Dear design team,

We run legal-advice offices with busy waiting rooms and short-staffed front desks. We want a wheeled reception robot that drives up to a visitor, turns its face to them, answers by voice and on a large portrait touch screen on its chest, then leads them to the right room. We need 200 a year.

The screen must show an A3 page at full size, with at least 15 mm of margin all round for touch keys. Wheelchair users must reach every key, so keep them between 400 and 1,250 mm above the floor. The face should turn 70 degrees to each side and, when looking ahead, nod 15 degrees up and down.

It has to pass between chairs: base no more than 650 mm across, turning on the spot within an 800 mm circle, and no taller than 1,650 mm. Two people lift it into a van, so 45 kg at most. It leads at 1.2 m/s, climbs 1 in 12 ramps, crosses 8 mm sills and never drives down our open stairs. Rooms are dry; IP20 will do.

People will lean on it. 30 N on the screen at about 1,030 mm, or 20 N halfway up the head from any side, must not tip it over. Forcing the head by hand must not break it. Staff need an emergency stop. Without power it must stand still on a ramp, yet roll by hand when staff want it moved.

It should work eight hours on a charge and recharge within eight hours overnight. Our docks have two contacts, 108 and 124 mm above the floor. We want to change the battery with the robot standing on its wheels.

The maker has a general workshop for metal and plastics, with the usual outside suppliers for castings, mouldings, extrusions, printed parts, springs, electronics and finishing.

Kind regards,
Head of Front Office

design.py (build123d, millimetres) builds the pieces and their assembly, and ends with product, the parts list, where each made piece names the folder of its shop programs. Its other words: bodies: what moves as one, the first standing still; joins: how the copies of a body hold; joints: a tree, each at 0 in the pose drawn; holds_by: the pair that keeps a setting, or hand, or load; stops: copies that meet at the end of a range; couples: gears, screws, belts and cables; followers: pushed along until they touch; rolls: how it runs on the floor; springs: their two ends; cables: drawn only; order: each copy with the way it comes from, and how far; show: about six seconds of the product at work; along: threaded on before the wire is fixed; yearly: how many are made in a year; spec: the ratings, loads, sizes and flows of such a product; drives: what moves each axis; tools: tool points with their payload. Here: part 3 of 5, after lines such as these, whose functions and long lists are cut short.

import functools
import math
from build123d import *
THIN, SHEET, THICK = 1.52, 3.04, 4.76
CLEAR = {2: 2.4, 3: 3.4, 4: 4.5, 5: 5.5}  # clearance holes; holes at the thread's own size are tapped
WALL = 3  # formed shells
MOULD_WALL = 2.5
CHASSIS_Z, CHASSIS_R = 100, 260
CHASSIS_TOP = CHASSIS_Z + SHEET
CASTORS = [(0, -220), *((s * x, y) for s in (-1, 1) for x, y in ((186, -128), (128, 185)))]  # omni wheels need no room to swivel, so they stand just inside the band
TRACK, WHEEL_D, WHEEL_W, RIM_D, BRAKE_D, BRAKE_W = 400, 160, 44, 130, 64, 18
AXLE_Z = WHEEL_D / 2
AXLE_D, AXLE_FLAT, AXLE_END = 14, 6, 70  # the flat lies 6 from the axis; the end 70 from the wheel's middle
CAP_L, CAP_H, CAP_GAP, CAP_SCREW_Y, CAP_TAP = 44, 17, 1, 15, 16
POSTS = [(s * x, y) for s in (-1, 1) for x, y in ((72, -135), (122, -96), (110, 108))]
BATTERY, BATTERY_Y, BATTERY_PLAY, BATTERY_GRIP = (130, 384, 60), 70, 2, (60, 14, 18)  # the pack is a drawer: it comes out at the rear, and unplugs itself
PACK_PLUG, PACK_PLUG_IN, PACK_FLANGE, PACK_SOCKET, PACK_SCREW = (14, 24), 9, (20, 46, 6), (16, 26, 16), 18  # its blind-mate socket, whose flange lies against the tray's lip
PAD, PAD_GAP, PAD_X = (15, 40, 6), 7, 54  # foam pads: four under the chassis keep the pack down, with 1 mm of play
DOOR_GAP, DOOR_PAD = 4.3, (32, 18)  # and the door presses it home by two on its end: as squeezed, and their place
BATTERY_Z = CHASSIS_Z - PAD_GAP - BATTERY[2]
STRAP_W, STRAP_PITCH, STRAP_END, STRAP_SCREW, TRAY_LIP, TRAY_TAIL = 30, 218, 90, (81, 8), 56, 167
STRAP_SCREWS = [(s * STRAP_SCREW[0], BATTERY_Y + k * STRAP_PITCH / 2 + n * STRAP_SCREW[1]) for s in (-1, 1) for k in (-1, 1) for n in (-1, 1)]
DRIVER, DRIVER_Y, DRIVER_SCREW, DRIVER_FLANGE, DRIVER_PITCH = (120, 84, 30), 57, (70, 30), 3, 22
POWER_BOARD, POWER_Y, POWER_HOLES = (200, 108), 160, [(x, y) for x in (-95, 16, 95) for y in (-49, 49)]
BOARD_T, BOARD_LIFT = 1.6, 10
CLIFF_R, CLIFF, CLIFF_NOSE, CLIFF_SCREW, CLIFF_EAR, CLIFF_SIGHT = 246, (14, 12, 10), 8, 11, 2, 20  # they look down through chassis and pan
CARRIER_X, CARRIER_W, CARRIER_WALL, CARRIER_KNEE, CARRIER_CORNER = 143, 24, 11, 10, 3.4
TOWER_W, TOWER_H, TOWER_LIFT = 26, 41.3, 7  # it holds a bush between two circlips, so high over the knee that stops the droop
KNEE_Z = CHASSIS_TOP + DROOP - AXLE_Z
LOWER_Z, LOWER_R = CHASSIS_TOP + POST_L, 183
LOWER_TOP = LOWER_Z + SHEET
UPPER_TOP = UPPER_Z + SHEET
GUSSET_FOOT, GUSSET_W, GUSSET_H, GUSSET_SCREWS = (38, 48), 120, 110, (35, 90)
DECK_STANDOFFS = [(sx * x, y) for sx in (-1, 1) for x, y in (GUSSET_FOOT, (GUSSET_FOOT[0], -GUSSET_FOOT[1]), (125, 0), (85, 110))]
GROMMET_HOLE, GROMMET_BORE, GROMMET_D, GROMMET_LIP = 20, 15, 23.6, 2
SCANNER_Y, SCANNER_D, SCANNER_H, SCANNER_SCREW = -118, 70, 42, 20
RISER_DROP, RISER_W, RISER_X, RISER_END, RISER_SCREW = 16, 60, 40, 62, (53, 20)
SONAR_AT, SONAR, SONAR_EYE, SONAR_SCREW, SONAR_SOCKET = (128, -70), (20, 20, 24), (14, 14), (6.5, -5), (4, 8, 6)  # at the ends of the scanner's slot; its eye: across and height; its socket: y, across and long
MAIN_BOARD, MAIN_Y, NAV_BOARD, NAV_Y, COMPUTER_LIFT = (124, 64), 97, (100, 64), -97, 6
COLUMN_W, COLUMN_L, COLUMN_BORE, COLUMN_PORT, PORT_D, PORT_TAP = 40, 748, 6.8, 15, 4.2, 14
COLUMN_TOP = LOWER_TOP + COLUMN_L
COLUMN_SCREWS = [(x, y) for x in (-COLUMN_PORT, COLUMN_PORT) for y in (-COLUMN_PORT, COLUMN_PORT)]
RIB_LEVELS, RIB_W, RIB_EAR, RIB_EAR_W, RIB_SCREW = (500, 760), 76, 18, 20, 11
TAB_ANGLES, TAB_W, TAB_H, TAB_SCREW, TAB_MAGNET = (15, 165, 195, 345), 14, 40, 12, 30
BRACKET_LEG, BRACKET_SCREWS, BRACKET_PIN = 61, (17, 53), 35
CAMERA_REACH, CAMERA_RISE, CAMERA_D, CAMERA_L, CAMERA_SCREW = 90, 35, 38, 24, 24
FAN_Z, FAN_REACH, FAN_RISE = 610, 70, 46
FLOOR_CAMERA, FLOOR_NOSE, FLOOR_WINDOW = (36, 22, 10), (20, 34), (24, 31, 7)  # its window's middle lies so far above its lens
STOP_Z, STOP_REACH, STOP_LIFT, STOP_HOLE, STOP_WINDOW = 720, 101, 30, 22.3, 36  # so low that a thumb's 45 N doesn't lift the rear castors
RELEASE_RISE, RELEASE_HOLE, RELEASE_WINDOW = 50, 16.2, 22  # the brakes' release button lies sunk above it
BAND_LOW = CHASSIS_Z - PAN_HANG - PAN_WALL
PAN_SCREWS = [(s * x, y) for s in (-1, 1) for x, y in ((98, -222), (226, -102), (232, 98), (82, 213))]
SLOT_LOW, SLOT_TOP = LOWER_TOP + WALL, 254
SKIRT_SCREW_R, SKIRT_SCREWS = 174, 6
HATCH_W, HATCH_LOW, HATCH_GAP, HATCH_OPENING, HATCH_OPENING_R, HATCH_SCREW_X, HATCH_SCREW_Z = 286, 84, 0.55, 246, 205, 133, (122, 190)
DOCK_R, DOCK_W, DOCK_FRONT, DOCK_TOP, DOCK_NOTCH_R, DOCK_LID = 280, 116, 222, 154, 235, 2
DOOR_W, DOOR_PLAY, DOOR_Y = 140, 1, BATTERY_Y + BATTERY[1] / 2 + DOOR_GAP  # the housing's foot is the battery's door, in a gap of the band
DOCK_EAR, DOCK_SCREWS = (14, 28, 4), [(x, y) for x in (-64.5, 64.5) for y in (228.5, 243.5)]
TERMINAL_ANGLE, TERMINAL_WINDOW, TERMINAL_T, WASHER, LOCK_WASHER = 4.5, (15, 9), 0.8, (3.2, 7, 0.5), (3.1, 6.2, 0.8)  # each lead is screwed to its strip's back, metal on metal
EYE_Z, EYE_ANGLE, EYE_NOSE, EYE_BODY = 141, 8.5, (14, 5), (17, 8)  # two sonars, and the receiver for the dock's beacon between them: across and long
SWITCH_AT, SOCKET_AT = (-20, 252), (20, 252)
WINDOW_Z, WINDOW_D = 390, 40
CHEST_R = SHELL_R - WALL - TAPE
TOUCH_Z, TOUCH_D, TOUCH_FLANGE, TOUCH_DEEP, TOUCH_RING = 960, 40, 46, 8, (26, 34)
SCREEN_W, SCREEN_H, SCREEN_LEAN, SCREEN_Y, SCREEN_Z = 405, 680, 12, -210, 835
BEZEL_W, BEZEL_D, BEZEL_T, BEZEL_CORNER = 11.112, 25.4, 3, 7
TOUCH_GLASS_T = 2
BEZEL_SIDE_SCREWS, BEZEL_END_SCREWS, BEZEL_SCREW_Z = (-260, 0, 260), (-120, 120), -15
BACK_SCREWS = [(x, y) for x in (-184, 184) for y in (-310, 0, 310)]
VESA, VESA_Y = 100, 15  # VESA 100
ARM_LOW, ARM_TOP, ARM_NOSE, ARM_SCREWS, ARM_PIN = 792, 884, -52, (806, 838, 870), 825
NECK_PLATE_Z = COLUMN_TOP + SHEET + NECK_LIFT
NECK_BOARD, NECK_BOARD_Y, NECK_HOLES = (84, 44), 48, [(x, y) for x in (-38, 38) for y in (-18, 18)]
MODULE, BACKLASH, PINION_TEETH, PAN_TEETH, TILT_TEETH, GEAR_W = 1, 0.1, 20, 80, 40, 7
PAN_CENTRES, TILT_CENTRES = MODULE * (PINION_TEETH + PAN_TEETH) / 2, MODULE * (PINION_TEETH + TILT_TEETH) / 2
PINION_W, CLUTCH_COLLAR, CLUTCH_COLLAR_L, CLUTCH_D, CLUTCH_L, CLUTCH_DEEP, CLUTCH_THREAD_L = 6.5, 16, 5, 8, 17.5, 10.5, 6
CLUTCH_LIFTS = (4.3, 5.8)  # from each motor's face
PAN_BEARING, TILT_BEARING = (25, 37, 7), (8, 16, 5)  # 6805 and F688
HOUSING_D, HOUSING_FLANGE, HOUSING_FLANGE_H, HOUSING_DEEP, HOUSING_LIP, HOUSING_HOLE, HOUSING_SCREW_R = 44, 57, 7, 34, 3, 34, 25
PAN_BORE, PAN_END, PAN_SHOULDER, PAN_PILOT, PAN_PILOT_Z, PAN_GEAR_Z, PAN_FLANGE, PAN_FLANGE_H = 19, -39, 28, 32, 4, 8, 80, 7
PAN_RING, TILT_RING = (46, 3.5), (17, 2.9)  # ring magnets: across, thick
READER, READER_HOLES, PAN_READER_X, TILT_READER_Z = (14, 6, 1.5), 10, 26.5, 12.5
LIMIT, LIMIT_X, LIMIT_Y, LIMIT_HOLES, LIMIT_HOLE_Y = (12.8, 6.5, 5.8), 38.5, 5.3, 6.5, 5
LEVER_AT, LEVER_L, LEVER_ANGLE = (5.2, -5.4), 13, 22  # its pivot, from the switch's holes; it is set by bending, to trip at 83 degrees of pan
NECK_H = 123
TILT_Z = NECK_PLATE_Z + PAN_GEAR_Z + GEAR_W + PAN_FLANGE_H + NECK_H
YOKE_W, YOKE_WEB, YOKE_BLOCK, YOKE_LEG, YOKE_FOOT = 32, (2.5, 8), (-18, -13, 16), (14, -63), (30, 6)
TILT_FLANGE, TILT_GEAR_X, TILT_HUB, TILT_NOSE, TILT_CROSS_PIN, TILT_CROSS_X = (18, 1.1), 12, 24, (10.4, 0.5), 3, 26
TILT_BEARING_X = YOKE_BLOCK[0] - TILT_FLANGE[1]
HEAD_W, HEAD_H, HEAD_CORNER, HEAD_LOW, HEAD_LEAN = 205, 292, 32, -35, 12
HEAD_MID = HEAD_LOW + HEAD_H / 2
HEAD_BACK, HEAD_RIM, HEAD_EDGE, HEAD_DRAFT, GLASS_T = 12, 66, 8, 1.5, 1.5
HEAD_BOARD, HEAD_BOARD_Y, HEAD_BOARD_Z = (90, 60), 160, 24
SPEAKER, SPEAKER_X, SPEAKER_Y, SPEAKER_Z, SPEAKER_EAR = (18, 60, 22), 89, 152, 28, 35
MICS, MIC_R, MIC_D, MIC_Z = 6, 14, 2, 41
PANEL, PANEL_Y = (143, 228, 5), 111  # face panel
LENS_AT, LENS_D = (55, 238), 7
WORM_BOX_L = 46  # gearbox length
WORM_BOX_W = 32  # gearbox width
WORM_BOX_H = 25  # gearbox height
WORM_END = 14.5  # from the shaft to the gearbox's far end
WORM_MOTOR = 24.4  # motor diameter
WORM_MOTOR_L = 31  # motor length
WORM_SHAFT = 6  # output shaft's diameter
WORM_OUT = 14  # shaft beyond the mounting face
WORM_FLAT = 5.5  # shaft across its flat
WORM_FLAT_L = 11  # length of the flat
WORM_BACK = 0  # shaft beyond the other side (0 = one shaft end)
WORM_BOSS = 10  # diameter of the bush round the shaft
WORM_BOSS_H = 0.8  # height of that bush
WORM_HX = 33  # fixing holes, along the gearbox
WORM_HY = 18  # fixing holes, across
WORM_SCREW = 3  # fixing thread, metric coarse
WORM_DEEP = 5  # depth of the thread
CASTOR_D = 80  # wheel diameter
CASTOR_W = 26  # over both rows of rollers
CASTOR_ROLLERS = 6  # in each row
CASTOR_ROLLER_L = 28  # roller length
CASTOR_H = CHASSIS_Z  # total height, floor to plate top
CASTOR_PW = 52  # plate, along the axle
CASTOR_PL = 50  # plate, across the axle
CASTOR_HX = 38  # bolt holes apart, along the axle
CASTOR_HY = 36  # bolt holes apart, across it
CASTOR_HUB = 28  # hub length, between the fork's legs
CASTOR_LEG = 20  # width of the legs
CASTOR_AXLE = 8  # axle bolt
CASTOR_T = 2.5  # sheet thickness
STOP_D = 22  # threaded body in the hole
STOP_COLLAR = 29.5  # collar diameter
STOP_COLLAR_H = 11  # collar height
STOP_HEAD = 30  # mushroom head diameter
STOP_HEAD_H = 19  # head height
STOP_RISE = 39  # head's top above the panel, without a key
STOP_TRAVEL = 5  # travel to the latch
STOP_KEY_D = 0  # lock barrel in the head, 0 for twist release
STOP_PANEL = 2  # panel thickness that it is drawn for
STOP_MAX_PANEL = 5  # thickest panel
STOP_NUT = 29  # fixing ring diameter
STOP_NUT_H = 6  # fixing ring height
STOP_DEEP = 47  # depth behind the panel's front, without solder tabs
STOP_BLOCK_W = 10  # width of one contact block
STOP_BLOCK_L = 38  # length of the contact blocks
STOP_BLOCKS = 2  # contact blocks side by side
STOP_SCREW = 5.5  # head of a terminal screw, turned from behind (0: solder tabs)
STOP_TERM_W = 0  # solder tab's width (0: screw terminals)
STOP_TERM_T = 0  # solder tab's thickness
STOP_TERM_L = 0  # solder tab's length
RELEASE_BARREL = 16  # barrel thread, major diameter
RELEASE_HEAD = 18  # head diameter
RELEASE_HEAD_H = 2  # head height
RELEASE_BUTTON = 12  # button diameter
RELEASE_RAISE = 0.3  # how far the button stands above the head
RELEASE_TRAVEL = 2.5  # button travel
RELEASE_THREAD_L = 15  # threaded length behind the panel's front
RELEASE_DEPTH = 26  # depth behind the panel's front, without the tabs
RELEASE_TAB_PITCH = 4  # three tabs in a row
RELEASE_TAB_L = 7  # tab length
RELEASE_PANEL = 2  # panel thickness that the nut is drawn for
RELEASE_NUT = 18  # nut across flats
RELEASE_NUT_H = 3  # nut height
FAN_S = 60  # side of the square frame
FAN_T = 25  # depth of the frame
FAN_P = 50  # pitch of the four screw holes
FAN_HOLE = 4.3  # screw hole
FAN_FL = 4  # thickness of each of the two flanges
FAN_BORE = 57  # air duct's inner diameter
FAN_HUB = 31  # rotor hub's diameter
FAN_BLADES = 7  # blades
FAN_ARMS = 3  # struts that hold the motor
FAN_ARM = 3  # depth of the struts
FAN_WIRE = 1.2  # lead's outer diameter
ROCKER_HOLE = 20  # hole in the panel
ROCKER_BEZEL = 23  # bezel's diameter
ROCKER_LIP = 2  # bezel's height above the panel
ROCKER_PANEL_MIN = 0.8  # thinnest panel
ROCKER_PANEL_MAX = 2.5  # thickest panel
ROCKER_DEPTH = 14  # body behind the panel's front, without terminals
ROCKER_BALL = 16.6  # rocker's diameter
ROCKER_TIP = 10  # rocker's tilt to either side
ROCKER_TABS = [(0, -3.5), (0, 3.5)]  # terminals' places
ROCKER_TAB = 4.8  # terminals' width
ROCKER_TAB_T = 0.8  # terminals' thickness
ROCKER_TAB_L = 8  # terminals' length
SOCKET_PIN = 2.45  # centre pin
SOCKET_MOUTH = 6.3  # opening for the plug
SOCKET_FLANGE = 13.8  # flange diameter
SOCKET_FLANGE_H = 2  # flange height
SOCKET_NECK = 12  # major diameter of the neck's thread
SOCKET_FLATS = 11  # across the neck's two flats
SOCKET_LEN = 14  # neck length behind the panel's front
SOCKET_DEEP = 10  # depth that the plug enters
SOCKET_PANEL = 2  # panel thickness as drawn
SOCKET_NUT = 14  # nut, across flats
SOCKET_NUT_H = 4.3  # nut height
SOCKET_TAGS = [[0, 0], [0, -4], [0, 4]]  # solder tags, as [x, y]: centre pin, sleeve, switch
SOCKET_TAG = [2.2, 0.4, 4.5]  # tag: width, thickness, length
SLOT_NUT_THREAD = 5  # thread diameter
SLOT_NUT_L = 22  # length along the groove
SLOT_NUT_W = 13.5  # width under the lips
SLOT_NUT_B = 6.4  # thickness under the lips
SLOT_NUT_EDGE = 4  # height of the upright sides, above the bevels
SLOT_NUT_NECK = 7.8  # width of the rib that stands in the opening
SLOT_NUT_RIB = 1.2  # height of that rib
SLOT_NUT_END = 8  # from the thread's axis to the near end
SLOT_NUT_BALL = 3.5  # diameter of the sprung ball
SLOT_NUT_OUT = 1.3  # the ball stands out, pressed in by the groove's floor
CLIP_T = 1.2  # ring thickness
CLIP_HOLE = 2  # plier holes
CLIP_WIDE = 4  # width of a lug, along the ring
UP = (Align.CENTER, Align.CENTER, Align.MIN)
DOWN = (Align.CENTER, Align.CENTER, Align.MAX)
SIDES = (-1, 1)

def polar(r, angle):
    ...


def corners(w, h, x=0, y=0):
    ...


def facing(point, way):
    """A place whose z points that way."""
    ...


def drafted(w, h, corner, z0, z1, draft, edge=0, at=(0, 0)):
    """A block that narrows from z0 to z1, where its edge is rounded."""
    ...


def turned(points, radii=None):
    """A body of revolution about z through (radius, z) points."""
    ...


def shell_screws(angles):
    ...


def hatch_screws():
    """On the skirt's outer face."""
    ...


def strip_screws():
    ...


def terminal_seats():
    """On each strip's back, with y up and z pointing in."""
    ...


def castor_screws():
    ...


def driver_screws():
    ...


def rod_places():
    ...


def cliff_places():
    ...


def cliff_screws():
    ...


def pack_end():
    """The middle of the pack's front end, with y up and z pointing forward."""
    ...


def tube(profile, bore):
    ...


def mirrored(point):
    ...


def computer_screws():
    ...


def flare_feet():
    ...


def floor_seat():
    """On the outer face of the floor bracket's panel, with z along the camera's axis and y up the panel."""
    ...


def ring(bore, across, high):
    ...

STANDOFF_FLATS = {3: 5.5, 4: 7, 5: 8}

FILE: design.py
def make_standoff(d, length, stud):
    """It stands on z = 0, with a stud below or a second tapped hole."""
    deep = min(2.4 * d, length - 1.5)
    with BuildPart() as standoff:
        with BuildSketch():
            RegularPolygon(STANDOFF_FLATS[d] / 2, 6, major_radius=False)
        extrude(amount=length)
        with Locations((0, 0, length)):
            Cylinder(d / 2, deep, align=DOWN, mode=Mode.SUBTRACT)
        if stud:
            Cylinder(d / 2, stud, align=DOWN)
        else:
            Cylinder(d / 2, deep, align=UP, mode=Mode.SUBTRACT)
    return standoff.part


def make_grommet(t, sizes=(GROMMET_HOLE, GROMMET_BORE, GROMMET_D)):
    neck, bore, lip = (d / 2 for d in sizes)
    return turned([(bore, -GROMMET_LIP), (lip, -GROMMET_LIP), (lip, 0), (neck, 0), (neck, t), (lip, t), (lip, t + GROMMET_LIP), (bore, t + GROMMET_LIP)], [1, 1.5, 0, 0, 0, 0, 1.5, 1])


def make_inner_ring(bore, across, wide):
    return ring(bore, bore + 0.32 * (across - bore), wide)


def make_outer_ring(bore, across, wide, flange=None):
    """With the balls and seals; a flange lies at z = 0."""
    with BuildPart() as outer:
        add(ring(bore + 0.68 * (across - bore), across, wide))
        add(Pos(Z=0.3) * ring(bore + 0.32 * (across - bore) + 0.1, across, wide - 0.6))
        if flange:
            add(ring(across - 1, *flange))
    return outer.part


def make_hub_axle():
    """Along z, outward from the wheel's middle, with the stator and the brake's case; the flat faces +y."""
    collar, brake = TRACK / 2 - CARRIER_X - CARRIER_W / 2, -WHEEL_W / 2 - 0.5
    with BuildPart() as axle:
        add(turned([(4, -AXLE_END), (AXLE_D / 2 - 0.5, -AXLE_END), (AXLE_D / 2, 0.5 - AXLE_END), (AXLE_D / 2, -collar), (11, -collar), (11, brake - BRAKE_W),
                    (BRAKE_D / 2 - 2, brake - BRAKE_W), (BRAKE_D / 2, brake - BRAKE_W + 2), (BRAKE_D / 2, brake), (8.5, brake),
                    (8.5, -10), (15, -10), (15, -2), (40, -2), (40, -11), (54, -11), (54, 11), (40, 11), (40, 2), (15, 2), (15, 10), (8.5, 10), (8.5, 18), (0, 18), (0, -collar), (4, -collar)]))
        with Locations((0, AXLE_FLAT, -collar)):
            Box(AXLE_D, 4, AXLE_END, align=(Align.CENTER, Align.MIN, Align.MAX), mode=Mode.SUBTRACT)
        with PolarLocations(50, 27):  # stator slots
            Box(12, 2.5, 24, mode=Mode.SUBTRACT)
    return axle.part


def make_hub_rotor():
    half, r = WHEEL_W / 2, RIM_D / 2
    with BuildPart() as rotor:
        add(turned([(0, half), (r - 22, half), (r - 12, half - 3), (r, half - 3), (r, 3 - half), (r - 12, 3 - half), (r - 22, -half), (8.55, -half), (8.55, -10.1), (20, -10.1), (20, -16), (54.6, -14),
                    (54.6, 14), (20, 16), (20, 10.1), (8.55, 10.1), (8.55, 19), (0, 19)]))
        with Locations((0, 0, half - 3), (0, 0, 3 - half)):
            with PolarLocations(r - 6, 6):  # the side covers' screws
                Cylinder(3, 2.4)
    return rotor.part


def make_hub_tyre():
    half, r = WHEEL_W / 2, WHEEL_D / 2
    with BuildPart() as tyre:
        add(turned([(RIM_D / 2, -half), (r, -half), (r, half), (RIM_D / 2, half)], [0, 12, 12, 0]))
        for z in (-6.5, 4.5):  # tread grooves
            add(Pos(Z=z) * ring(WHEEL_D - 4, WHEEL_D + 2, 2), mode=Mode.SUBTRACT)
    return tyre.part


def make_battery():
    with BuildPart() as battery:
        Box(*BATTERY, align=UP)
        fillet(battery.edges(), 4)
        with Locations(pack_end()):  # its power and gauge contacts lie sunk
            Box(*PACK_PLUG, PACK_PLUG_IN, align=DOWN, mode=Mode.SUBTRACT)
        with Locations((0, BATTERY[1] / 2, BATTERY[2] - BATTERY_GRIP[2])):  # a grip for the fingers
            Box(*BATTERY_GRIP, align=(Align.CENTER, Align.MAX, Align.CENTER), mode=Mode.SUBTRACT)
    return battery.part


def make_battery_socket():
    """The pack seats on its flange at z = 0, and takes in its tapered nose; its body reaches through the tray's lip."""
    with BuildPart() as socket:
        with BuildSketch():
            RectangleRounded(*PACK_SOCKET[:2], 1)
        extrude(amount=PACK_FLANGE[2] + PACK_SOCKET[2])
        Box(*PACK_FLANGE, align=UP)
        with GridLocations(0, 2 * PACK_SCREW, 1, 2):
            Hole(3 / 2)
        add(drafted(PACK_PLUG[0] - 0.4, PACK_PLUG[1] - 0.4, 3, 0, 0.5 - PACK_PLUG_IN, 1))
        chamfer(socket.faces().sort_by(Axis.Z)[0].edges(), 2)
    return socket.part


def make_wheel_driver():
    w, d, h = DRIVER
    with BuildPart() as driver:
        Box(w, d, h, align=UP)
        with BuildSketch():
            RectangleRounded(2 * DRIVER_SCREW[0] + 12, d, 4)
            with GridLocations(2 * DRIVER_SCREW[0], 2 * DRIVER_SCREW[1], 2, 2):
                Circle(CLEAR[4] / 2, mode=Mode.SUBTRACT)
        extrude(amount=DRIVER_FLANGE)
        with Locations(*[(0, s * (d + 20) / 4, h) for s in SIDES]):  # fins
            with GridLocations(10, 0, 11, 1):
                Box(6, (d - 20) / 2, 12, mode=Mode.SUBTRACT)
        with Locations((0, 0, h)):  # plugs: right motor, CAN, stop and release inputs, supply, left motor
            with GridLocations(DRIVER_PITCH, 0, 5, 1):
                Box(18, 12, 8, align=UP)
    return driver.part


def make_cliff_sensor():
    with BuildPart() as sensor:
        Box(*CLIFF, align=UP)
        Cylinder(CLIFF_NOSE / 2, SHEET, align=DOWN)
        with BuildSketch():
            SlotOverall(2 * CLIFF_SCREW + 8, 8)
            with GridLocations(2 * CLIFF_SCREW, 0, 2, 1):
                Circle(CLEAR[3] / 2, mode=Mode.SUBTRACT)
        extrude(amount=CLIFF_EAR)
    return sensor.part


def make_rear_sensor():
    """Its shoulder lies on z = 0, and its face is flush with the housing."""
    (nose, out), (body, deep) = EYE_NOSE, EYE_BODY
    return turned([(0, -deep), (body / 2, -deep), (body / 2, 0), (nose / 2, 0), (nose / 2, out), (0, out)], [0, 1, 0, 0, 0.5, 0])


def make_front_sonar():
    """It stands on z = 0 and looks toward -y; its socket reaches through the deck."""
    with BuildPart() as sonar:
        Box(*SONAR, align=UP)
        fillet(sonar.edges().filter_by(Axis.Z), 1.5)
        with Locations(facing((0, -SONAR[1] / 2, SONAR_EYE[1]), (0, -1, 0))):
            Cylinder(SONAR_EYE[0] / 2, 1, align=UP)
        with Locations((0, SONAR_SOCKET[0])):
            Cylinder(SONAR_SOCKET[1] / 2, SONAR_SOCKET[2], align=DOWN)
        with Locations(*mirrored(SONAR_SCREW)):
            Cylinder(3 / 2, 6, align=UP, mode=Mode.SUBTRACT)
    return sonar.part


def make_floor_camera():
    with BuildPart() as camera:
        Box(*FLOOR_CAMERA, align=UP)
        Cylinder(FLOOR_NOSE[0] / 2, FLOOR_NOSE[1], align=UP)
        chamfer(camera.edges().group_by(Axis.Z)[-1], 1)
        with Locations((0, 0, FLOOR_NOSE[1])):
            Cylinder(FLOOR_NOSE[0] / 2 - 2, 1, mode=Mode.SUBTRACT)
        with BuildSketch():
            SlotOverall(2 * CAMERA_SCREW + 9, 12)
            with GridLocations(2 * CAMERA_SCREW, 0, 2, 1):
                Circle(CLEAR[3] / 2, mode=Mode.SUBTRACT)
        extrude(amount=3)
    return camera.part


def make_touch_button():
    """Its flange lies on z = 0, and its face is flush with the chest's crown."""
    face = CHEST_R + TOUCH.position.Y
    with BuildPart() as button:
        Cylinder(TOUCH_D / 2, face, align=UP)
        fillet(button.edges().group_by(Axis.Z)[-1], 1)
        Cylinder(TOUCH_FLANGE / 2, TOUCH_DEEP, align=DOWN)
        add(Pos(Z=face - 0.4) * ring(*TOUCH_RING, 1), mode=Mode.SUBTRACT)  # the light ring
    return button.part


def computer(size, sockets, high):
    """A circuit board on its own four spacers, with upright sockets."""
    with BuildPart() as board:
        with BuildSketch(Plane.XY.offset(high)):
            RectangleRounded(*size, 3)
        extrude(amount=BOARD_T)
        with GridLocations(size[0] - 8, size[1] - 8, 2, 2):
            if high:
                Cylinder(3, high, align=UP)
            Hole(3.2 / 2)
        with Locations(*[(x, y, high + BOARD_T) for x, y in sockets]):
            Box(10, 7, 7, align=UP)
    return board.part


MAIN_PLUGS = {"touch": (49, 4), **{name: (14 * k - 49, -18) for k, name in enumerate(("power", "fan", "navigation", "camera", "neck", "head data", "head", "screen"))}}
NAV_PLUGS = {name: (17 * k - 34, 18) for k, name in enumerate(("power", "main", "base", "wheels", "scanner"))}
HEAD_PLUGS = {"head": (-9, 4), "head data": (9, 4), "left": (-32, 0), "right": (32, 0), "panel": (25, -20), "microphones": (-12, 22), "camera": (24, 22)}


def make_heat_sink():
    with BuildPart() as sink:
        Box(50, 32, 14, align=UP)
        with Locations((0, 0, 3)):
            with GridLocations(6, 0, 8, 1):
                Box(4, 32, 11, align=UP, mode=Mode.SUBTRACT)
    return sink.part


def make_scanner():
    r = SCANNER_D / 2
    with BuildPart() as scanner:
        add(turned([(0, 0), (r, 0), (r, 24), (r - 3, 24), (r - 4, SCANNER_H), (0, SCANNER_H)], [0, 0, 1, 0, 3, 0]))
        with GridLocations(2 * SCANNER_SCREW, 2 * SCANNER_SCREW, 2, 2):
            Cylinder(3 / 2, 6, align=UP, mode=Mode.SUBTRACT)
        with Locations((0, r, 6)):
            Box(12, 8, 8)
    return scanner.part


def make_depth_camera():
    with BuildPart() as camera:
        Cylinder(CAMERA_D / 2, CAMERA_L, align=UP)
        chamfer(camera.edges().group_by(Axis.Z)[-1], 1)
        with Locations((0, 0, CAMERA_L)):
            Cylinder(9, 1, mode=Mode.SUBTRACT)
        with BuildSketch():
            SlotOverall(2 * CAMERA_SCREW + 9, 20)
            with GridLocations(2 * CAMERA_SCREW, 0, 2, 1):
                Circle(CLEAR[3] / 2, mode=Mode.SUBTRACT)
        extrude(amount=3)
    return camera.part


def bezel_screws():
    return [*(facing((s * SCREEN_W / 2, y, BEZEL_SCREW_Z), (s, 0, 0)) for s in SIDES for y in BEZEL_SIDE_SCREWS),
            *(facing((x, s * SCREEN_H / 2, BEZEL_SCREW_Z), (0, s, 0)) for s in SIDES for x in BEZEL_END_SCREWS)]


def display_holes():
    """Each tapped hole: its place, size and depth."""
    back = lambda x, y: facing((x, y, -BEZEL_D), (0, 0, -1))
    return [*((place * Pos(Z=-BEZEL_T), 3, 7) for place in bezel_screws()), *((back(x, y), 3, 6) for x, y in BACK_SCREWS), *((back(x, y), 4, 9) for x, y in corners(VESA, VESA, 0, VESA_Y))]

def make_display():
    with BuildPart() as display:
        with Locations((0, 0, -BEZEL_T - TOUCH_GLASS_T)):
            Box(SCREEN_W - 2 * BEZEL_T, SCREEN_H - 2 * BEZEL_T, BEZEL_D - BEZEL_T - TOUCH_GLASS_T, align=DOWN)
        with Locations((0, VESA_Y + 150, -BEZEL_D), (0, VESA_Y - 150, -BEZEL_D)):  # covers of its driver boards
            Box(220, 130, 10, align=DOWN)
        with Locations((0, VESA_Y, -BEZEL_D)):  # sockets
            Box(36, 14, 6, align=DOWN)
        add([place * Solid.make_cylinder(d / 2, deep, Plane((0, 0, -deep))) for place, d, deep in display_holes()], mode=Mode.SUBTRACT)
    return display.part


def make_display_glass():
    with BuildPart() as glass:
        with Locations((0, 0, -BEZEL_T)):
            Box(SCREEN_W - 2 * BEZEL_T - 3, SCREEN_H - 2 * BEZEL_T - 3, TOUCH_GLASS_T, align=DOWN)
    return glass.part


def make_face_glass():
    with BuildPart() as glass:
        with BuildSketch():
            with Locations((0, HEAD_MID)):
                RectangleRounded(HEAD_W - 1, HEAD_H - 1, HEAD_CORNER - 0.5)
            with Locations(LENS_AT):
                Circle(LENS_D / 2 + 0.2, mode=Mode.SUBTRACT)
        extrude(amount=GLASS_T)
        chamfer(glass.faces().sort_by(Axis.Z)[-1].outer_wire().edges(), 0.6)
    return glass.part


def make_face_panel():
    with BuildPart() as panel:
        Box(*PANEL, align=DOWN)
        with Locations((0, 0, -PANEL[2])):
            Box(30, 8, 3, align=DOWN)
    return panel.part


def make_face_camera():
    with BuildPart() as camera:
        Box(24, 16, 4, align=DOWN)
        Cylinder(LENS_D / 2, MOULD_WALL + GLASS_T - 0.4, align=UP)
    return camera.part


def make_speaker():
    with BuildPart() as speaker:
        Box(*SPEAKER, align=UP)
        fillet(speaker.edges().filter_by(Axis.X), 3)
        with BuildSketch():
            SlotOverall(2 * SPEAKER_EAR + 8, 10, rotation=90)
            with GridLocations(0, 2 * SPEAKER_EAR, 1, 2):
                Circle(3.2 / 2, mode=Mode.SUBTRACT)
        extrude(amount=2)
        with BuildSketch(Plane((SPEAKER[0] / 2, 0, SPEAKER[2] / 2), x_dir=(0, 1, 0), z_dir=(1, 0, 0))):  # the cone
            SlotOverall(SPEAKER[1] - 8, SPEAKER[2] - 4)
        extrude(amount=-2, mode=Mode.SUBTRACT)
    return speaker.part


def make_microphones():
    with BuildPart() as board:
        Cylinder(MIC_R + 4, 4, align=DOWN)
        with PolarLocations(MIC_R, MICS):
            Cylinder(1.5, 2, align=DOWN, mode=Mode.SUBTRACT)
    return board.part


def make_angle_reader():
    with BuildPart() as reader:
        Box(*READER, align=UP)
        with GridLocations(READER_HOLES, 0, 2, 1):
            Hole(2.2 / 2)
        Box(4, 4, READER[2] + 1.2, align=UP)
    return reader.part


def make_tilt_magnet():
    """Its hub bears on the bearing's inner ring, and one pole faces the reader at mid travel."""
    nose, high = TILT_NOSE
    return tube([(nose / 2, 0), (nose / 2, high), (TILT_RING[0] / 2, high), (TILT_RING[0] / 2, TILT_RING[1])], TILT_BEARING[0] + 0.04)


def make_limit_switch():
    """About its two holes; the button faces -y, and is drawn pressed in."""
    long, high, wide = LIMIT
    with BuildPart() as switch:
        with BuildSketch():
            with Locations((0, high / 2 - LIMIT_HOLE_Y)):
                Rectangle(long, high)
            with Locations((1.3, -LIMIT_HOLE_Y)):
                Rectangle(1.2, 0.4)
            with GridLocations(LIMIT_HOLES, 0, 2, 1):
                Circle(2.1 / 2, mode=Mode.SUBTRACT)
        extrude(amount=wide / 2, both=True)
        with Locations((0, high - LIMIT_HOLE_Y, 0)):
            with GridLocations(5.08, 0, 3, 1):
                Box(0.9, 6, 0.4)
    return switch.part


def make_limit_lever():
    """About its pivot, along -x."""
    with BuildPart() as lever:
        Cylinder(0.4, 4)
        Box(LEVER_L, 0.3, 4, align=(Align.MAX, Align.CENTER, Align.CENTER))
    return lever.part


def make_ring_terminal():
    """Its tongue is bent up square, and its barrel stands beside the screw."""
    with BuildPart() as terminal:
        with BuildSketch():
            Circle(3.2)
            Rectangle(5, 3.6, align=(Align.MIN, Align.CENTER))
            Circle(3.2 / 2, mode=Mode.SUBTRACT)
        extrude(amount=TERMINAL_T)
        with Locations((5, 0, 0.1)):
            Box(TERMINAL_T, 3.6, 4, align=UP)
        with Locations((6, 0, 3.5)):
            Cylinder(1.8, 6, align=UP)
    return terminal.part


def make_worm_gearbox():
    mid = WORM_END - WORM_BOX_L / 2
    with BuildPart() as gearbox:
        with Locations((mid, 0, -WORM_BOX_H / 2)):
            Box(WORM_BOX_L, WORM_BOX_W, WORM_BOX_H)
        fillet(gearbox.edges().filter_by(Axis.Z), 3)
        with BuildSketch(Plane.XY.offset(-2)):
            with Locations((mid, 0)):
                RectangleRounded(WORM_BOX_L, WORM_BOX_W, 3)
                RectangleRounded(WORM_BOX_L - 0.8, WORM_BOX_W - 0.8, 2.6, mode=Mode.SUBTRACT)
        extrude(amount=-0.4, mode=Mode.SUBTRACT)  # the joint under the cover plate
        with Locations((0, 0, WORM_BOSS_H / 2)):
            Cylinder(WORM_BOSS / 2, WORM_BOSS_H)
        with Locations((0, 0, -WORM_BOX_H / 2)):
            Cylinder(WORM_SHAFT / 2 + 0.05, 2 * WORM_BOX_H, mode=Mode.SUBTRACT)
        with Locations(*[(mid + x * WORM_HX / 2, y * WORM_HY / 2, -WORM_DEEP / 2) for x in (-1, 1) for y in (-1, 1)]):
            Cylinder(WORM_SCREW / 2, WORM_DEEP, mode=Mode.SUBTRACT)
    return gearbox.part


def make_worm_motor():
    back = WORM_END - WORM_BOX_L - WORM_MOTOR_L
    with BuildPart() as motor:
        with Locations(Location((back + WORM_MOTOR_L / 2, 0, -WORM_BOX_H / 2), (0, 90, 0))):
            Cylinder(WORM_MOTOR / 2, WORM_MOTOR_L)
        fillet(motor.faces().sort_by(Axis.X)[0].edges(), 1.5)
        with Locations(Location((back - 1.2, 0, -WORM_BOX_H / 2), (0, 90, 0))):
            Cylinder(WORM_MOTOR * 0.2, 2.4)  # the rear bearing
    return motor.part


def make_worm_tags():
    back = WORM_END - WORM_BOX_L - WORM_MOTOR_L
    with BuildPart() as tags:
        with Locations((back - 4, WORM_MOTOR * 0.33, -WORM_BOX_H / 2), (back - 4, -WORM_MOTOR * 0.33, -WORM_BOX_H / 2)):
            Box(8, 0.5, 2.8)
            Cylinder(0.6, 3, rotation=(90, 0, 0), mode=Mode.SUBTRACT)
    return tags.part


def make_worm_shaft():
    with BuildPart() as shaft:
        with Locations((0, 0, (WORM_OUT - WORM_BOX_H - WORM_BACK) / 2)):
            Cylinder(WORM_SHAFT / 2, WORM_OUT + WORM_BOX_H + WORM_BACK)
        chamfer(shaft.edges().filter_by(GeomType.CIRCLE), 0.4)
        with Locations((WORM_FLAT, 0, WORM_OUT - WORM_FLAT_L / 2)):
            Box(WORM_SHAFT, WORM_SHAFT, WORM_FLAT_L, mode=Mode.SUBTRACT)
        if WORM_BACK:
            with Locations((WORM_FLAT, 0, WORM_FLAT_L / 2 - WORM_BOX_H - WORM_BACK)):
                Box(WORM_SHAFT, WORM_SHAFT, WORM_FLAT_L, mode=Mode.SUBTRACT)
    return shaft.part


def make_castor_fork():
    """A rigid fork under a plate, with the axle along x."""
    axle = CASTOR_D / 2 - CASTOR_H
    with BuildPart() as fork:
        with BuildSketch():
            RectangleRounded(CASTOR_PW, CASTOR_PL, 6)
            with GridLocations(CASTOR_HX, CASTOR_HY, 2, 2):
                Circle(CLEAR[5] / 2, mode=Mode.SUBTRACT)
        extrude(amount=-CASTOR_T)
        for side in SIDES:
            inner = Plane((side * CASTOR_HUB / 2, 0, axle), x_dir=(0, side, 0), z_dir=(side, 0, 0))
            with BuildSketch(inner):  # leg
                Circle(CASTOR_LEG / 2)
                Rectangle(CASTOR_LEG, -axle - CASTOR_T, align=(Align.CENTER, Align.MIN))
            extrude(amount=CASTOR_T)
            with BuildSketch(inner.offset(CASTOR_T)):  # bolt head and nut
                RegularPolygon(0.8 * CASTOR_AXLE, 6, major_radius=False)
            extrude(amount=0.65 * CASTOR_AXLE)
        with Locations((0, 0, axle)):
            Cylinder(CASTOR_AXLE / 2, CASTOR_HUB, rotation=(0, 90, 0))
    return fork.part


def make_castor_wheel():
    """About its axle, which lies along z. The rollers, in two staggered rows, let it slide sideways; they are drawn fast on the hub"""
    r, belly, half = CASTOR_D / 2, CASTOR_W / 4, CASTOR_ROLLER_L / 2
    end = math.sqrt(r * r - half * half) - r + belly
    with BuildPart() as roller:
        with BuildSketch():
            with BuildLine():
                Polyline((end, half), (0, half), (0, -half), (end, -half))
                ThreePointArc((end, -half), (belly, 0), (end, half))
            make_face()
        revolve(axis=Axis.Y)
    with BuildPart() as wheel:
        Cylinder(r - belly - 2, 2 * belly + 2)
        Cylinder(1.4 * CASTOR_AXLE, CASTOR_HUB - 0.4)
        for row, side in enumerate(SIDES):
            with Locations((0, 0, side * belly)):
                with PolarLocations(r - belly, CASTOR_ROLLERS, 180 * row / CASTOR_ROLLERS):
                    add(roller.part)
        Hole(CASTOR_AXLE / 2 + 0.1)
    return wheel.part


def make_stop_body():
    with BuildPart() as body:
        Cylinder(STOP_COLLAR / 2, STOP_COLLAR_H, align=(Align.CENTER, Align.CENTER, Align.MIN))
        fillet(body.edges().group_by(Axis.Z)[-1], 1.2)
        Cylinder(STOP_D / 2, STOP_MAX_PANEL + STOP_NUT_H + 2, rotation=(180, 0, 0), align=(Align.CENTER, Align.CENTER, Align.MIN))
        with Locations((0, 0, STOP_COLLAR_H)):
            Cylinder(0.41 * STOP_D + 0.15, 2 * STOP_TRAVEL + 2, mode=Mode.SUBTRACT)  # the head's stem slides here
    return body.part


def make_stop_head():
    with BuildPart() as head:
        with Locations((0, 0, STOP_RISE - STOP_HEAD_H / 2)):
            Cylinder(STOP_HEAD / 2, STOP_HEAD_H)
        fillet(head.edges().group_by(Axis.Z)[-1], 0.5 * STOP_HEAD_H)
        fillet(head.edges().group_by(Axis.Z)[0], 1.5)
        with Locations((0, 0, STOP_COLLAR_H - 0.8)):
            Cylinder(0.41 * STOP_D, STOP_RISE - STOP_COLLAR_H - 2, align=(Align.CENTER, Align.CENTER, Align.MIN))
        if STOP_KEY_D:
            with Locations((0, 0, STOP_RISE - 1)):
                Cylinder(STOP_KEY_D / 2, 5, align=(Align.CENTER, Align.CENTER, Align.MIN))
            with Locations((0, 0, STOP_RISE + 4)):
                Box(2, 0.55 * STOP_KEY_D, 6, mode=Mode.SUBTRACT)  # keyway
        else:
            with BuildSketch(Plane.XY.offset(STOP_RISE)):  # arrows that show the way to turn
                for a in (0, 120, 240):
                    SlotArc(CenterArc((0, 0), 0.19 * STOP_HEAD, a, 60), 0.035 * STOP_HEAD)
                    with Locations(Location((0.19 * STOP_HEAD * math.cos(math.radians(a)), 0.19 * STOP_HEAD * math.sin(math.radians(a)), 0), (0, 0, a + 30))):
                        RegularPolygon(0.07 * STOP_HEAD, 3)
            extrude(amount=-0.7, mode=Mode.SUBTRACT)
    return head.part


def make_stop_nut():
    with BuildPart() as nut:
        with Locations((0, 0, -STOP_PANEL - STOP_NUT_H / 2)):
            Cylinder(STOP_NUT / 2, STOP_NUT_H)
            with PolarLocations(STOP_NUT / 2, 12):
                Cylinder(0.05 * STOP_NUT, STOP_NUT_H, mode=Mode.SUBTRACT)
            Cylinder(STOP_D / 2, STOP_NUT_H, mode=Mode.SUBTRACT)
    return nut.part


def make_stop_contacts():
    top = -STOP_MAX_PANEL - STOP_NUT_H - 2
    with BuildPart() as contacts:
        with Locations((0, 0, top - 3)):
            Box(STOP_COLLAR, STOP_COLLAR, 6)  # coupling on the body's end
        fillet(contacts.edges().filter_by(Axis.Z), 2)
        with Locations((0, 0, (top - 6 - STOP_DEEP) / 2)):
            with GridLocations(STOP_BLOCK_W, 0, STOP_BLOCKS, 1):
                Box(STOP_BLOCK_W - 0.3, STOP_BLOCK_L, STOP_DEEP + top - 6)
        if STOP_SCREW:
            with GridLocations(STOP_BLOCK_W, STOP_BLOCK_L, STOP_BLOCKS, 2):
                with Locations((0, 0, 8 - STOP_DEEP)):
                    Box(4.5, 12, 4.5, mode=Mode.SUBTRACT)  # the wire goes in at the block's end
            with GridLocations(STOP_BLOCK_W, STOP_BLOCK_L - 10, STOP_BLOCKS, 2):
                with Locations((0, 0, -STOP_DEEP)):
                    Cylinder(STOP_SCREW / 2 + 0.5, 6, mode=Mode.SUBTRACT)
                with Locations((0, 0, 2.2 - STOP_DEEP)):
                    Cylinder(STOP_SCREW / 2, 2.4)  # terminal screw, sunk
                with Locations((0, 0, 1 - STOP_DEEP)):
                    Box(STOP_SCREW, 1, 1.6, mode=Mode.SUBTRACT)
        else:
            with Locations((0, 0, -STOP_DEEP - STOP_TERM_L / 2)):
                with GridLocations(STOP_BLOCK_W, STOP_BLOCK_L - 1.6 * STOP_TERM_W, STOP_BLOCKS, 2):
                    Box(STOP_TERM_W, STOP_TERM_T, STOP_TERM_L)
    return contacts.part


def make_release_body():
    with BuildPart() as body:
        Cylinder(RELEASE_HEAD / 2, RELEASE_HEAD_H, align=UP)
        chamfer(body.edges().sort_by(Axis.Z)[-1], 0.8)
        Cylinder(RELEASE_BARREL / 2, RELEASE_THREAD_L, align=DOWN)
        Cylinder(RELEASE_BARREL / 2 - 1, RELEASE_DEPTH, align=DOWN)  # plastic switch block
        with Locations((0, 0, -RELEASE_DEPTH)):
            with GridLocations(RELEASE_TAB_PITCH, 0, 3, 1):
                Box(0.5, 2.8, RELEASE_TAB_L, align=DOWN)
        with Locations((0, 0, RELEASE_HEAD_H)):
            Cylinder(RELEASE_BUTTON / 2 + 0.1, 2 * RELEASE_TRAVEL + 0.1, align=DOWN, mode=Mode.SUBTRACT)
    return body.part


def make_release_nut():
    with BuildPart() as nut:
        with BuildSketch(Plane.XY.offset(-RELEASE_PANEL)):
            RegularPolygon(RELEASE_NUT / 2, 6, major_radius=False)
            Circle(RELEASE_BARREL / 2 + 0.04, mode=Mode.SUBTRACT)
        extrude(amount=-RELEASE_NUT_H)
    return nut.part


def make_release_key():
    with BuildPart() as key:
        with Locations((0, 0, RELEASE_HEAD_H + RELEASE_RAISE)):
            Cylinder(RELEASE_BUTTON / 2, RELEASE_TRAVEL + RELEASE_RAISE, align=DOWN)
        fillet(key.edges().sort_by(Axis.Z)[-1], 0.25)
    return key.part


def make_fan_frame():
    with BuildPart() as frame:
        with BuildSketch(Plane.XY, Plane.XY.offset(FAN_T - FAN_FL)):
            RectangleRounded(FAN_S, FAN_S, (FAN_S - FAN_P) * 0.42)
        extrude(amount=FAN_FL)
        with Locations((0, 0, FAN_T / 2)):
            Cylinder(FAN_S / 2 - 0.2, FAN_T)
            Cylinder(FAN_BORE / 2, FAN_T, mode=Mode.SUBTRACT)
        with Locations((0, 0, FAN_ARM / 2)):
            Cylinder(FAN_HUB / 2, FAN_ARM)  # motor's base, with the circuit board inside
        reach = (FAN_BORE + 1 - FAN_HUB) / 2 + 1
        for k in range(FAN_ARMS):
            with Locations(Location((0, 0, 0), (0, 0, 360 / FAN_ARMS * k - 90)) * Location((FAN_HUB / 2 - 1 + reach / 2, 0, FAN_ARM / 2))):
                Box(reach, 2 * FAN_WIRE + 1.4, FAN_ARM)
        with Locations(*[(x, y, FAN_T / 2) for x in (-FAN_P / 2, FAN_P / 2) for y in (-FAN_P / 2, FAN_P / 2)]):
            Cylinder(FAN_HOLE / 2, FAN_T, mode=Mode.SUBTRACT)
        with Locations((0, -FAN_HUB / 2 + 1 - FAN_S / 2, FAN_WIRE / 2)):
            Box(2 * FAN_WIRE + 0.1, FAN_S, FAN_WIRE + 0.1, mode=Mode.SUBTRACT)  # the leads' channel, out through the flange
    return frame.part


def make_fan_rotor():
    low, high = FAN_ARM + 0.4, FAN_T - 0.5
    tall, tip = high - low - 0.8, FAN_BORE / 2 - 0.012 * FAN_S - 0.1
    with BuildPart() as blade:
        for r, lean in ((FAN_HUB / 2 - 0.6, 48), (tip + 2, 28)):
            c, s = math.cos(math.radians(lean)), math.sin(math.radians(lean))
            half = tall / s / 2 * 0.94
            with BuildSketch(Plane((r, 0, (low + high) / 2), (0, c, s), (1, 0, 0))):
                with BuildLine():
                    ThreePointArc((-half, 0), (0, half * 0.14 + 0.5 + FAN_S / 150), (half, 0))
                    ThreePointArc((half, 0), (0, half * 0.14), (-half, 0))
                make_face()
        loft()
        with Locations((0, 0, (low + high) / 2)):
            Cylinder(tip, high - low, mode=Mode.INTERSECT)
    with BuildPart() as rotor:
        with Locations((0, 0, (low + high) / 2)):
            Cylinder(FAN_HUB / 2, high - low)
        fillet(rotor.edges().group_by(Axis.Z)[-1], FAN_HUB * 0.04)
        for k in range(FAN_BLADES):
            add(blade.part.rotate(Axis.Z, 360 / FAN_BLADES * k))
    return rotor.part


def make_fan_leads():
    start, end = -FAN_HUB / 2 + 0.9, -FAN_S / 2 - 12  # the first 12 mm of about 300
    with BuildPart() as leads:
        with Locations(*[Location((x, (start + end) / 2, FAN_WIRE / 2), (90, 0, 0)) for x in (-FAN_WIRE / 2, FAN_WIRE / 2)]):
            Cylinder(FAN_WIRE / 2 - 0.02, start - end)
    return leads.part


def make_rocker_body():
    r, down = ROCKER_HOLE / 2 - 0.15, (Align.CENTER, Align.CENTER, Align.MAX)
    with BuildPart() as body:
        Cylinder(ROCKER_BEZEL / 2, ROCKER_LIP, align=(Align.CENTER, Align.CENTER, Align.MIN))
        fillet(body.edges().group_by(Axis.Z)[-1], ROCKER_LIP / 2)
        Cylinder(r, ROCKER_DEPTH, align=down)
        with BuildSketch(Plane.XZ):
            for s in (-1, 1):
                with BuildLine():
                    Polyline((s * (r - 1), -ROCKER_PANEL_MIN), (s * (r + 0.15), -ROCKER_PANEL_MIN), (s * (r + 0.9), -ROCKER_PANEL_MAX - 0.4), (s * (r - 0.2), -ROCKER_DEPTH + 1), (s * (r - 1), -ROCKER_DEPTH + 1), close=True)
                make_face()
        extrude(amount=2.5, both=True)  # sprung wings: their slope grips the hole's back edge at any panel thickness
        Sphere(ROCKER_BALL / 2 + 0.2, mode=Mode.SUBTRACT)  # the seat that the rocker tips in
        with Locations(*[(x, y, 0.5 - ROCKER_DEPTH) for x, y in ROCKER_TABS]):
            Box(ROCKER_TAB, ROCKER_TAB_T, ROCKER_TAB_L + 0.5, align=down)
        with Locations(*[Location((x, y, 3 - ROCKER_DEPTH - ROCKER_TAB_L), (90, 0, 0)) for x, y in ROCKER_TABS]):
            Cylinder(ROCKER_TAB / 6, 2, mode=Mode.SUBTRACT)
    return body.part


def make_rocker_key():
    r, up = ROCKER_BALL / 2, ROCKER_LIP - 0.2
    with BuildPart() as rocker:
        with Locations(Location((0, 0, 0), (ROCKER_TIP, 0, 0))):
            Sphere(r)  # a ball cut to a rocker, so that it tips in its seat without a gap
            with Locations((0, 0, -r / 2)):
                Box(2 * r, 2 * r, r, align=(Align.CENTER, Align.CENTER, Align.MAX), mode=Mode.SUBTRACT)
            for side, align in ((1, Align.MIN), (-1, Align.MAX)):
                with Locations(Location((0, 0, up), (side * ROCKER_TIP, 0, 0))):
                    Box(3 * r, 3 * r, 2 * r, align=(Align.CENTER, align, Align.MIN), mode=Mode.SUBTRACT)
            with Locations(Location((0, 0, up), (ROCKER_TIP, 0, 0))):
                with Locations((0, r / 2, 0)):
                    Box(r / 12, r / 3, 0.4, mode=Mode.SUBTRACT)  # I
            with Locations(Location((0, 0, up), (-ROCKER_TIP, 0, 0))):
                with Locations((0, -r / 2, 0)):
                    Torus(r / 6, r / 24, mode=Mode.SUBTRACT)  # O
    return rocker.part


def make_socket_body():
    with BuildPart() as body:
        Cylinder(SOCKET_NECK / 2, SOCKET_LEN, align=(Align.CENTER, Align.CENTER, Align.MAX))
        Box(SOCKET_NECK, SOCKET_FLATS, 2 * SOCKET_LEN, mode=Mode.INTERSECT)  # two flats keep it from turning
        Cylinder(SOCKET_FLANGE / 2, SOCKET_FLANGE_H, align=(Align.CENTER, Align.CENTER, Align.MIN))
        chamfer(body.edges().group_by(Axis.Z)[-1], 0.5)
        with Locations((0, 0, SOCKET_FLANGE_H)):
            Cylinder(SOCKET_MOUTH / 2, SOCKET_DEEP, align=(Align.CENTER, Align.CENTER, Align.MAX), mode=Mode.SUBTRACT)
    return body.part


def make_socket_metal():
    wide, thick, long = SOCKET_TAG
    with BuildPart() as metal:
        with Locations((0, 0, SOCKET_FLANGE_H - SOCKET_DEEP)):
            Cylinder(SOCKET_PIN / 2, SOCKET_DEEP - 1, align=(Align.CENTER, Align.CENTER, Align.MIN))
        fillet(metal.edges().group_by(Axis.Z)[-1], 0.3 * SOCKET_PIN)
        for x, y in SOCKET_TAGS:
            with Locations((x, y, -SOCKET_LEN - long / 2)):
                Box(wide, thick, long)
            with Locations(Location((x, y, -SOCKET_LEN - 0.65 * long), (90, 0, 0))):
                Cylinder(0.28 * wide, 2, mode=Mode.SUBTRACT)  # wire eye
    return metal.part


def make_socket_nut():
    with BuildPart() as nut:
        with BuildSketch(Plane.XY.offset(-SOCKET_PANEL)):
            RegularPolygon(SOCKET_NUT / 2, 6, major_radius=False, rotation=30)
            Circle(SOCKET_NECK / 2 + 0.02, mode=Mode.SUBTRACT)
        extrude(amount=-SOCKET_NUT_H)
    return nut.part


def make_slot_nut():
    low = SLOT_NUT_W / 2 - (SLOT_NUT_B - SLOT_NUT_EDGE)  # half the width of the underside, between 45 degree bevels
    with BuildPart() as nut:
        with BuildSketch(Plane.YZ.offset(-SLOT_NUT_END)):
            with BuildLine():
                Polyline((-SLOT_NUT_W / 2, 0), (-SLOT_NUT_W / 2, -SLOT_NUT_EDGE), (-low, -SLOT_NUT_B), (low, -SLOT_NUT_B), (SLOT_NUT_W / 2, -SLOT_NUT_EDGE), (SLOT_NUT_W / 2, 0),
                         (SLOT_NUT_NECK / 2, 0), (SLOT_NUT_NECK / 2, SLOT_NUT_RIB), (-SLOT_NUT_NECK / 2, SLOT_NUT_RIB), (-SLOT_NUT_NECK / 2, 0), close=True)
            make_face()
        extrude(amount=SLOT_NUT_L)
        with Locations((SLOT_NUT_L - SLOT_NUT_END - SLOT_NUT_BALL / 2 - 0.6, 0, SLOT_NUT_BALL / 2 - SLOT_NUT_B - SLOT_NUT_OUT)):
            Sphere(SLOT_NUT_BALL / 2)  # the sprung ball, which presses on the groove's floor
        Cylinder(SLOT_NUT_THREAD / 2, 4 * SLOT_NUT_B, mode=Mode.SUBTRACT)
    return nut.part


def make_circlip(groove, lug, back, gap):
    inner = groove / 2  # it sits on the groove's floor
    across = gap / 2 + CLIP_WIDE / 2  # from the middle to a plier hole
    with BuildPart() as ring:
        with BuildSketch() as flat:
            with Locations((0, 0.2 * back)):
                Circle(inner + 0.8 * back)  # off centre: the ring thins towards its lugs
            with Locations((-across, -0.6 * inner), (across, -0.6 * inner)):
                Rectangle(CLIP_WIDE, inner + lug, align=(Align.CENTER, Align.MAX))
            Circle(inner + lug, mode=Mode.INTERSECT)
            Circle(inner, mode=Mode.SUBTRACT)
            Rectangle(gap, inner + 2 * lug, align=(Align.CENTER, Align.MAX), mode=Mode.SUBTRACT)
            fillet(flat.vertices(), 0.15 * back)
            down = math.sqrt((inner + lug - CLIP_HOLE) ** 2 - across**2)
            with Locations((-across, -down), (across, -down)):
                Circle(CLIP_HOLE / 2, mode=Mode.SUBTRACT)  # for the pliers
        extrude(amount=CLIP_T)
    return ring.part


# Places

ZP, ZN, XP, XN, YP, YN = (0, 0, 1), (0, 0, -1), (1, 0, 0), (-1, 0, 0), (0, 1, 0), (0, -1, 0)
SCREEN = Location((0, SCREEN_Y, SCREEN_Z), (90 - SCREEN_LEAN, 0, 0))
NECK_PLATE = Pos(Z=NECK_PLATE_Z)
TILT = Pos(Z=TILT_Z)
HEAD = TILT * Rot(X=90 - HEAD_LEAN)
TURNED = (Rot(Z=180), Rot(Z=0))  # a piece on the -x side, and on the +x side
HUBS = [Plane((s * TRACK / 2, 0, AXLE_Z), x_dir=(0, s, 0), z_dir=(s, 0, 0)).location for s in SIDES]
CASTOR_AXLES = [Plane((x, y, CASTOR_D / 2), x_dir=ZN, z_dir=XP).location for x, y in CASTORS]
SIDEWAYS = Plane((0, 0, 0), x_dir=YP, z_dir=XP).location
CARRIERS = [Pos(s * CARRIER_X, 0, AXLE_Z) * SIDEWAYS for s in SIDES]
BUSHES = [Location((x, y, AXLE_Z + KNEE_Z + TOWER_LIFT + TOWER_H / 2), (0, 0, 180 * (y > 0))) for x, y in rod_places()]  # their middles
PACK = Pos(0, BATTERY_Y, BATTERY_Z)
PACK_END = PACK * pack_end()
PADS = [*(facing((x, y, CHASSIS_Z), ZN) for x, y in corners(2 * PAD_X, STRAP_PITCH, 0, BATTERY_Y)), *(Plane((s * DOOR_PAD[0], DOOR_Y - DOOR_GAP, BATTERY_Z + DOOR_PAD[1]), x_dir=ZP, z_dir=YP).location for s in SIDES)]
WHEEL_DRIVER = Pos(0, DRIVER_Y, CHASSIS_TOP)
SONARS = [Pos(x, y, LOWER_TOP) for x, y in mirrored(SONAR_AT)]
CLIFFS = [Pos(Z=CHASSIS_TOP) * place for place in cliff_places()]
PAN_MOTOR = NECK_PLATE * Pos(Y=PAN_CENTRES)
TILT_MOTOR = TILT * Plane((YOKE_WEB[0], 0, -TILT_CENTRES), x_dir=ZP, z_dir=XP).location
SHAFTS = [motor * Rot(Z=90 + 180 / PINION_TEETH) for motor in (PAN_MOTOR, TILT_MOTOR)]
CLUTCHES = [place * Pos(Z=lift) for place, lift in zip(SHAFTS, CLUTCH_LIFTS)]
PINIONS = [place * Pos(Z=CLUTCH_COLLAR_L) for place in CLUTCHES]
TILT_GEAR = TILT * Plane((TILT_GEAR_X, 0, 0), x_dir=YP, z_dir=XP).location
PAN_BEARINGS = [NECK_PLATE * Pos(Z=z) for z in (-HOUSING_DEEP, -PAN_BEARING[2])]
TILT_BEARINGS = [TILT * facing((TILT_BEARING_X, 0, 0), XP), TILT * facing((YOKE_WEB[1] + TILT_FLANGE[1], 0, 0), XN)]
READERS = [NECK_PLATE * Location((PAN_READER_X, 0, SHEET), (0, 0, 90)), TILT * Plane((YOKE_WEB[1], 0, TILT_READER_Z), x_dir=YP, z_dir=XP).location]
LIMITS = [NECK_PLATE * Location((s * LIMIT_X, LIMIT_Y, -LIMIT[2] / 2), (0, 90 - 90 * s, 0)) for s in SIDES]
LEVERS = [place * Location((*LEVER_AT, 0), (0, 0, LEVER_ANGLE)) for place in LIMITS]
CAMERA = Plane((0, -CAMERA_REACH, WINDOW_Z), x_dir=XP, z_dir=YN).location
FAN = Plane((0, FAN_REACH + FAN_T, FAN_Z), x_dir=XP, z_dir=YN).location
STOP = Plane((0, STOP_REACH, STOP_Z), x_dir=XN, z_dir=YP).location
RELEASE = Pos(Z=RELEASE_RISE) * STOP
TOUCH = facing((0, -math.sqrt((CHEST_R - WALL) ** 2 - (TOUCH_FLANGE / 2) ** 2), TOUCH_Z), YN)
SWITCH, SOCKET = Pos(*SWITCH_AT, DOCK_TOP), Pos(*SOCKET_AT, DOCK_TOP)
BRACKETS = {"Camera bracket": Location((0, 0, WINDOW_Z + CAMERA_RISE), (180, 0, 0)), "Fan bracket": Pos(Z=FAN_Z - FAN_RISE), "Stop bracket": Pos(Z=STOP_Z - STOP_LIFT),
            "Floor bracket": Location((0, 0, FAN_Z - FAN_RISE), (0, 0, 180))}
FLOOR_EYE = BRACKETS["Floor bracket"] * floor_seat()
POWER = Pos(0, POWER_Y, CHASSIS_TOP + BOARD_LIFT)
NECK_PCB = Pos(0, NECK_BOARD_Y, COLUMN_TOP + SHEET + BOARD_LIFT)
MAIN, NAV = Pos(0, MAIN_Y, UPPER_TOP), Pos(0, NAV_Y, UPPER_TOP)
HEAD_PCB = HEAD * Pos(0, HEAD_BOARD_Y, HEAD_BOARD_Z)
SPEAKERS = [HEAD * Pos(s * SPEAKER_X, SPEAKER_Y, SPEAKER_Z) * turn for s, turn in zip(SIDES, TURNED)]
MIC_BOARD = HEAD * Location((0, HEAD_LOW + HEAD_H - MOULD_WALL - (HEAD_RIM - MIC_Z) * math.tan(math.radians(HEAD_DRAFT)), MIC_Z), (-90 - HEAD_DRAFT, 0, 0))
SKIRT_HOLES = [polar(SKIRT_SCREW_R, 360 * k / SKIRT_SCREWS) for k in range(SKIRT_SCREWS)]
TERMINALS = terminal_seats()
LINERS = [NECK_PLATE * facing((0, 0, PAN_END), ZN), TILT * Pos(Z=-NECK_H)]


def level(points, z, way=ZP, on=Location()):
    return [on * facing((x, y, z), way) for x, y in points]


def on_groove(z, angle, out):
    """A place over one of the column's grooves, with its x up the column."""
    return Plane((*polar(COLUMN_W / 2 + out, angle), z), x_dir=ZP, z_dir=(*polar(1, angle), 0)).location


# Each screw in the column's grooves: height and direction
GUSSET_GROOVES = [(UPPER_TOP + z, a) for a in (180, 0) for z in GUSSET_SCREWS]
RIB_GROOVES = [(z + RIB_SCREW, a) for z in RIB_LEVELS for a in (180, 0)]
ARM_GROOVES = [(z, a) for a in (180, 0) for z in ARM_SCREWS]
BRACKET_GROOVES = [((place * Pos(Z=-z)).position.Z, math.copysign(90, Plane(place).y_dir.Y)) for place in BRACKETS.values() for z in BRACKET_SCREWS]

# Machine screws in metal, the set screws and the clutch nuts are fitted with medium thread locker
SCREWS = {  # standard, size, length and places
    "Castor screw": ("ISO7380", 5, 10, level(castor_screws(), CHASSIS_Z - CASTOR_T, ZN)),
    "Post screw": ("ISO7380", 5, 12, level(POSTS, CHASSIS_Z, ZN) + level(POSTS, LOWER_TOP)),
    "Rod screw": ("ISO7380", 5, 12, level(rod_places(), CHASSIS_Z, ZN) + level(rod_places(), LOWER_TOP)),
    "Guide screw": ("ISO7380", 5, 16, level(mirrored((CARRIER_X, 0)), LOWER_TOP)),
    "Axle screw": ("ISO4762", 5, 30, level(corners(2 * CARRIER_X, 2 * CAP_SCREW_Y), AXLE_Z - CAP_GAP - CAP_H, ZN)),
    "Cliff screw": ("ISO7380", 3, 6, level(cliff_screws(), CHASSIS_TOP + CLIFF_EAR)),

    "Strap screw": ("ISO7380", 4, 8, level(STRAP_SCREWS, CHASSIS_Z - THIN, ZN)),
    "Socket screw": ("ISO7380", 3, 6, level([(0, s * PACK_SCREW) for s in SIDES], PACK_FLANGE[2] + THIN, on=PACK_END)),
    "Driver screw": ("ISO7380", 4, 8, level(driver_screws(), CHASSIS_TOP + DRIVER_FLANGE)),
    "Board screw": ("ISO7380", 3, 6, level(POWER_HOLES, BOARD_T, on=POWER) + level(NECK_HOLES, BOARD_T, on=NECK_PCB)),
    "Strip screw": ("ISO10642", 3, 10, [place * Pos(Z=-0.02) for place in strip_screws()]),
    "Terminal screw": ("ISO7380", 3, 5, [place * Pos(Z=TERMINAL_T + WASHER[2] + LOCK_WASHER[2]) for place in TERMINALS]),
    "Dock screw": ("ISO7380", 4, 8, level(DOCK_SCREWS, CHASSIS_TOP + DOCK_EAR[2])),
    "Sonar screw": ("ISO7380", 3, 8, [p for place in SONARS for p in level(mirrored(SONAR_SCREW), -SHEET, ZN, place)]),
    "Scanner screw": ("ISO7380", 3, 6, level(corners(2 * SCANNER_SCREW, 2 * SCANNER_SCREW, 0, SCANNER_Y), LOWER_Z - RISER_DROP - THIN, ZN)),
    "Riser screw": ("ISO7380", 3, 5, level(corners(2 * RISER_SCREW[0], 2 * RISER_SCREW[1], 0, SCANNER_Y), LOWER_Z - THIN, ZN)),
    "Column screw": ("ISO7380", 5, 12, level(COLUMN_SCREWS, LOWER_Z, ZN) + level(COLUMN_SCREWS, COLUMN_TOP + SHEET)),
    "Deck screw": ("ISO7380", 5, 12, level(DECK_STANDOFFS, LOWER_Z, ZN) + [Pos(x, y, UPPER_TOP + SHEET * (abs(x) == GUSSET_FOOT[0])) for x, y in DECK_STANDOFFS]),
    "Gusset screw": ("ISO7380", 5, 12, [on_groove(z, a, SHEET) for z, a in GUSSET_GROOVES]),
    "Rib screw": ("ISO7380", 5, 12, [on_groove(z, a, THIN + 0.1) for z, a in RIB_GROOVES]),
    "Bracket screw": ("ISO7380", 5, 12, [on_groove(z, a, SHEET) for z, a in BRACKET_GROOVES]),
    "Arm screw": ("ISO7380", 5, 16, [on_groove(z, a, THICK) for z, a in ARM_GROOVES]),
    "Computer screw": ("ISO7380", 3, 12, level(computer_screws(), UPPER_TOP + COMPUTER_LIFT + BOARD_T)),
    "Flare screw": ("ISO7380", 3, 6, level(flare_feet(), UPPER_TOP + THIN)),
    "Camera screw": ("ISO7380", 3, 6, [p for place in (CAMERA, FLOOR_EYE) for p in level(mirrored((CAMERA_SCREW, 0)), 3, on=place)]),
    "Fan screw": ("ISO7380", 4, 12, level(corners(FAN_P, FAN_P), FAN_T + SHEET, ZP, FAN)),
    "Skirt screw": ("ISO7380", 4, 8, level(SKIRT_HOLES, SLOT_LOW)),
    "Hatch screw": ("ISO7380", 4, 16, [place * Pos(Z=HATCH_GAP + WALL + 0.05) for place in hatch_screws()]),
    "Bumper screw": ("ISO7380", 4, 10, level(PAN_SCREWS, BAND_LOW, ZN)),
    "Shell screw": ("ISO10642", 3, 8, shell_screws(TAB_ANGLES)),
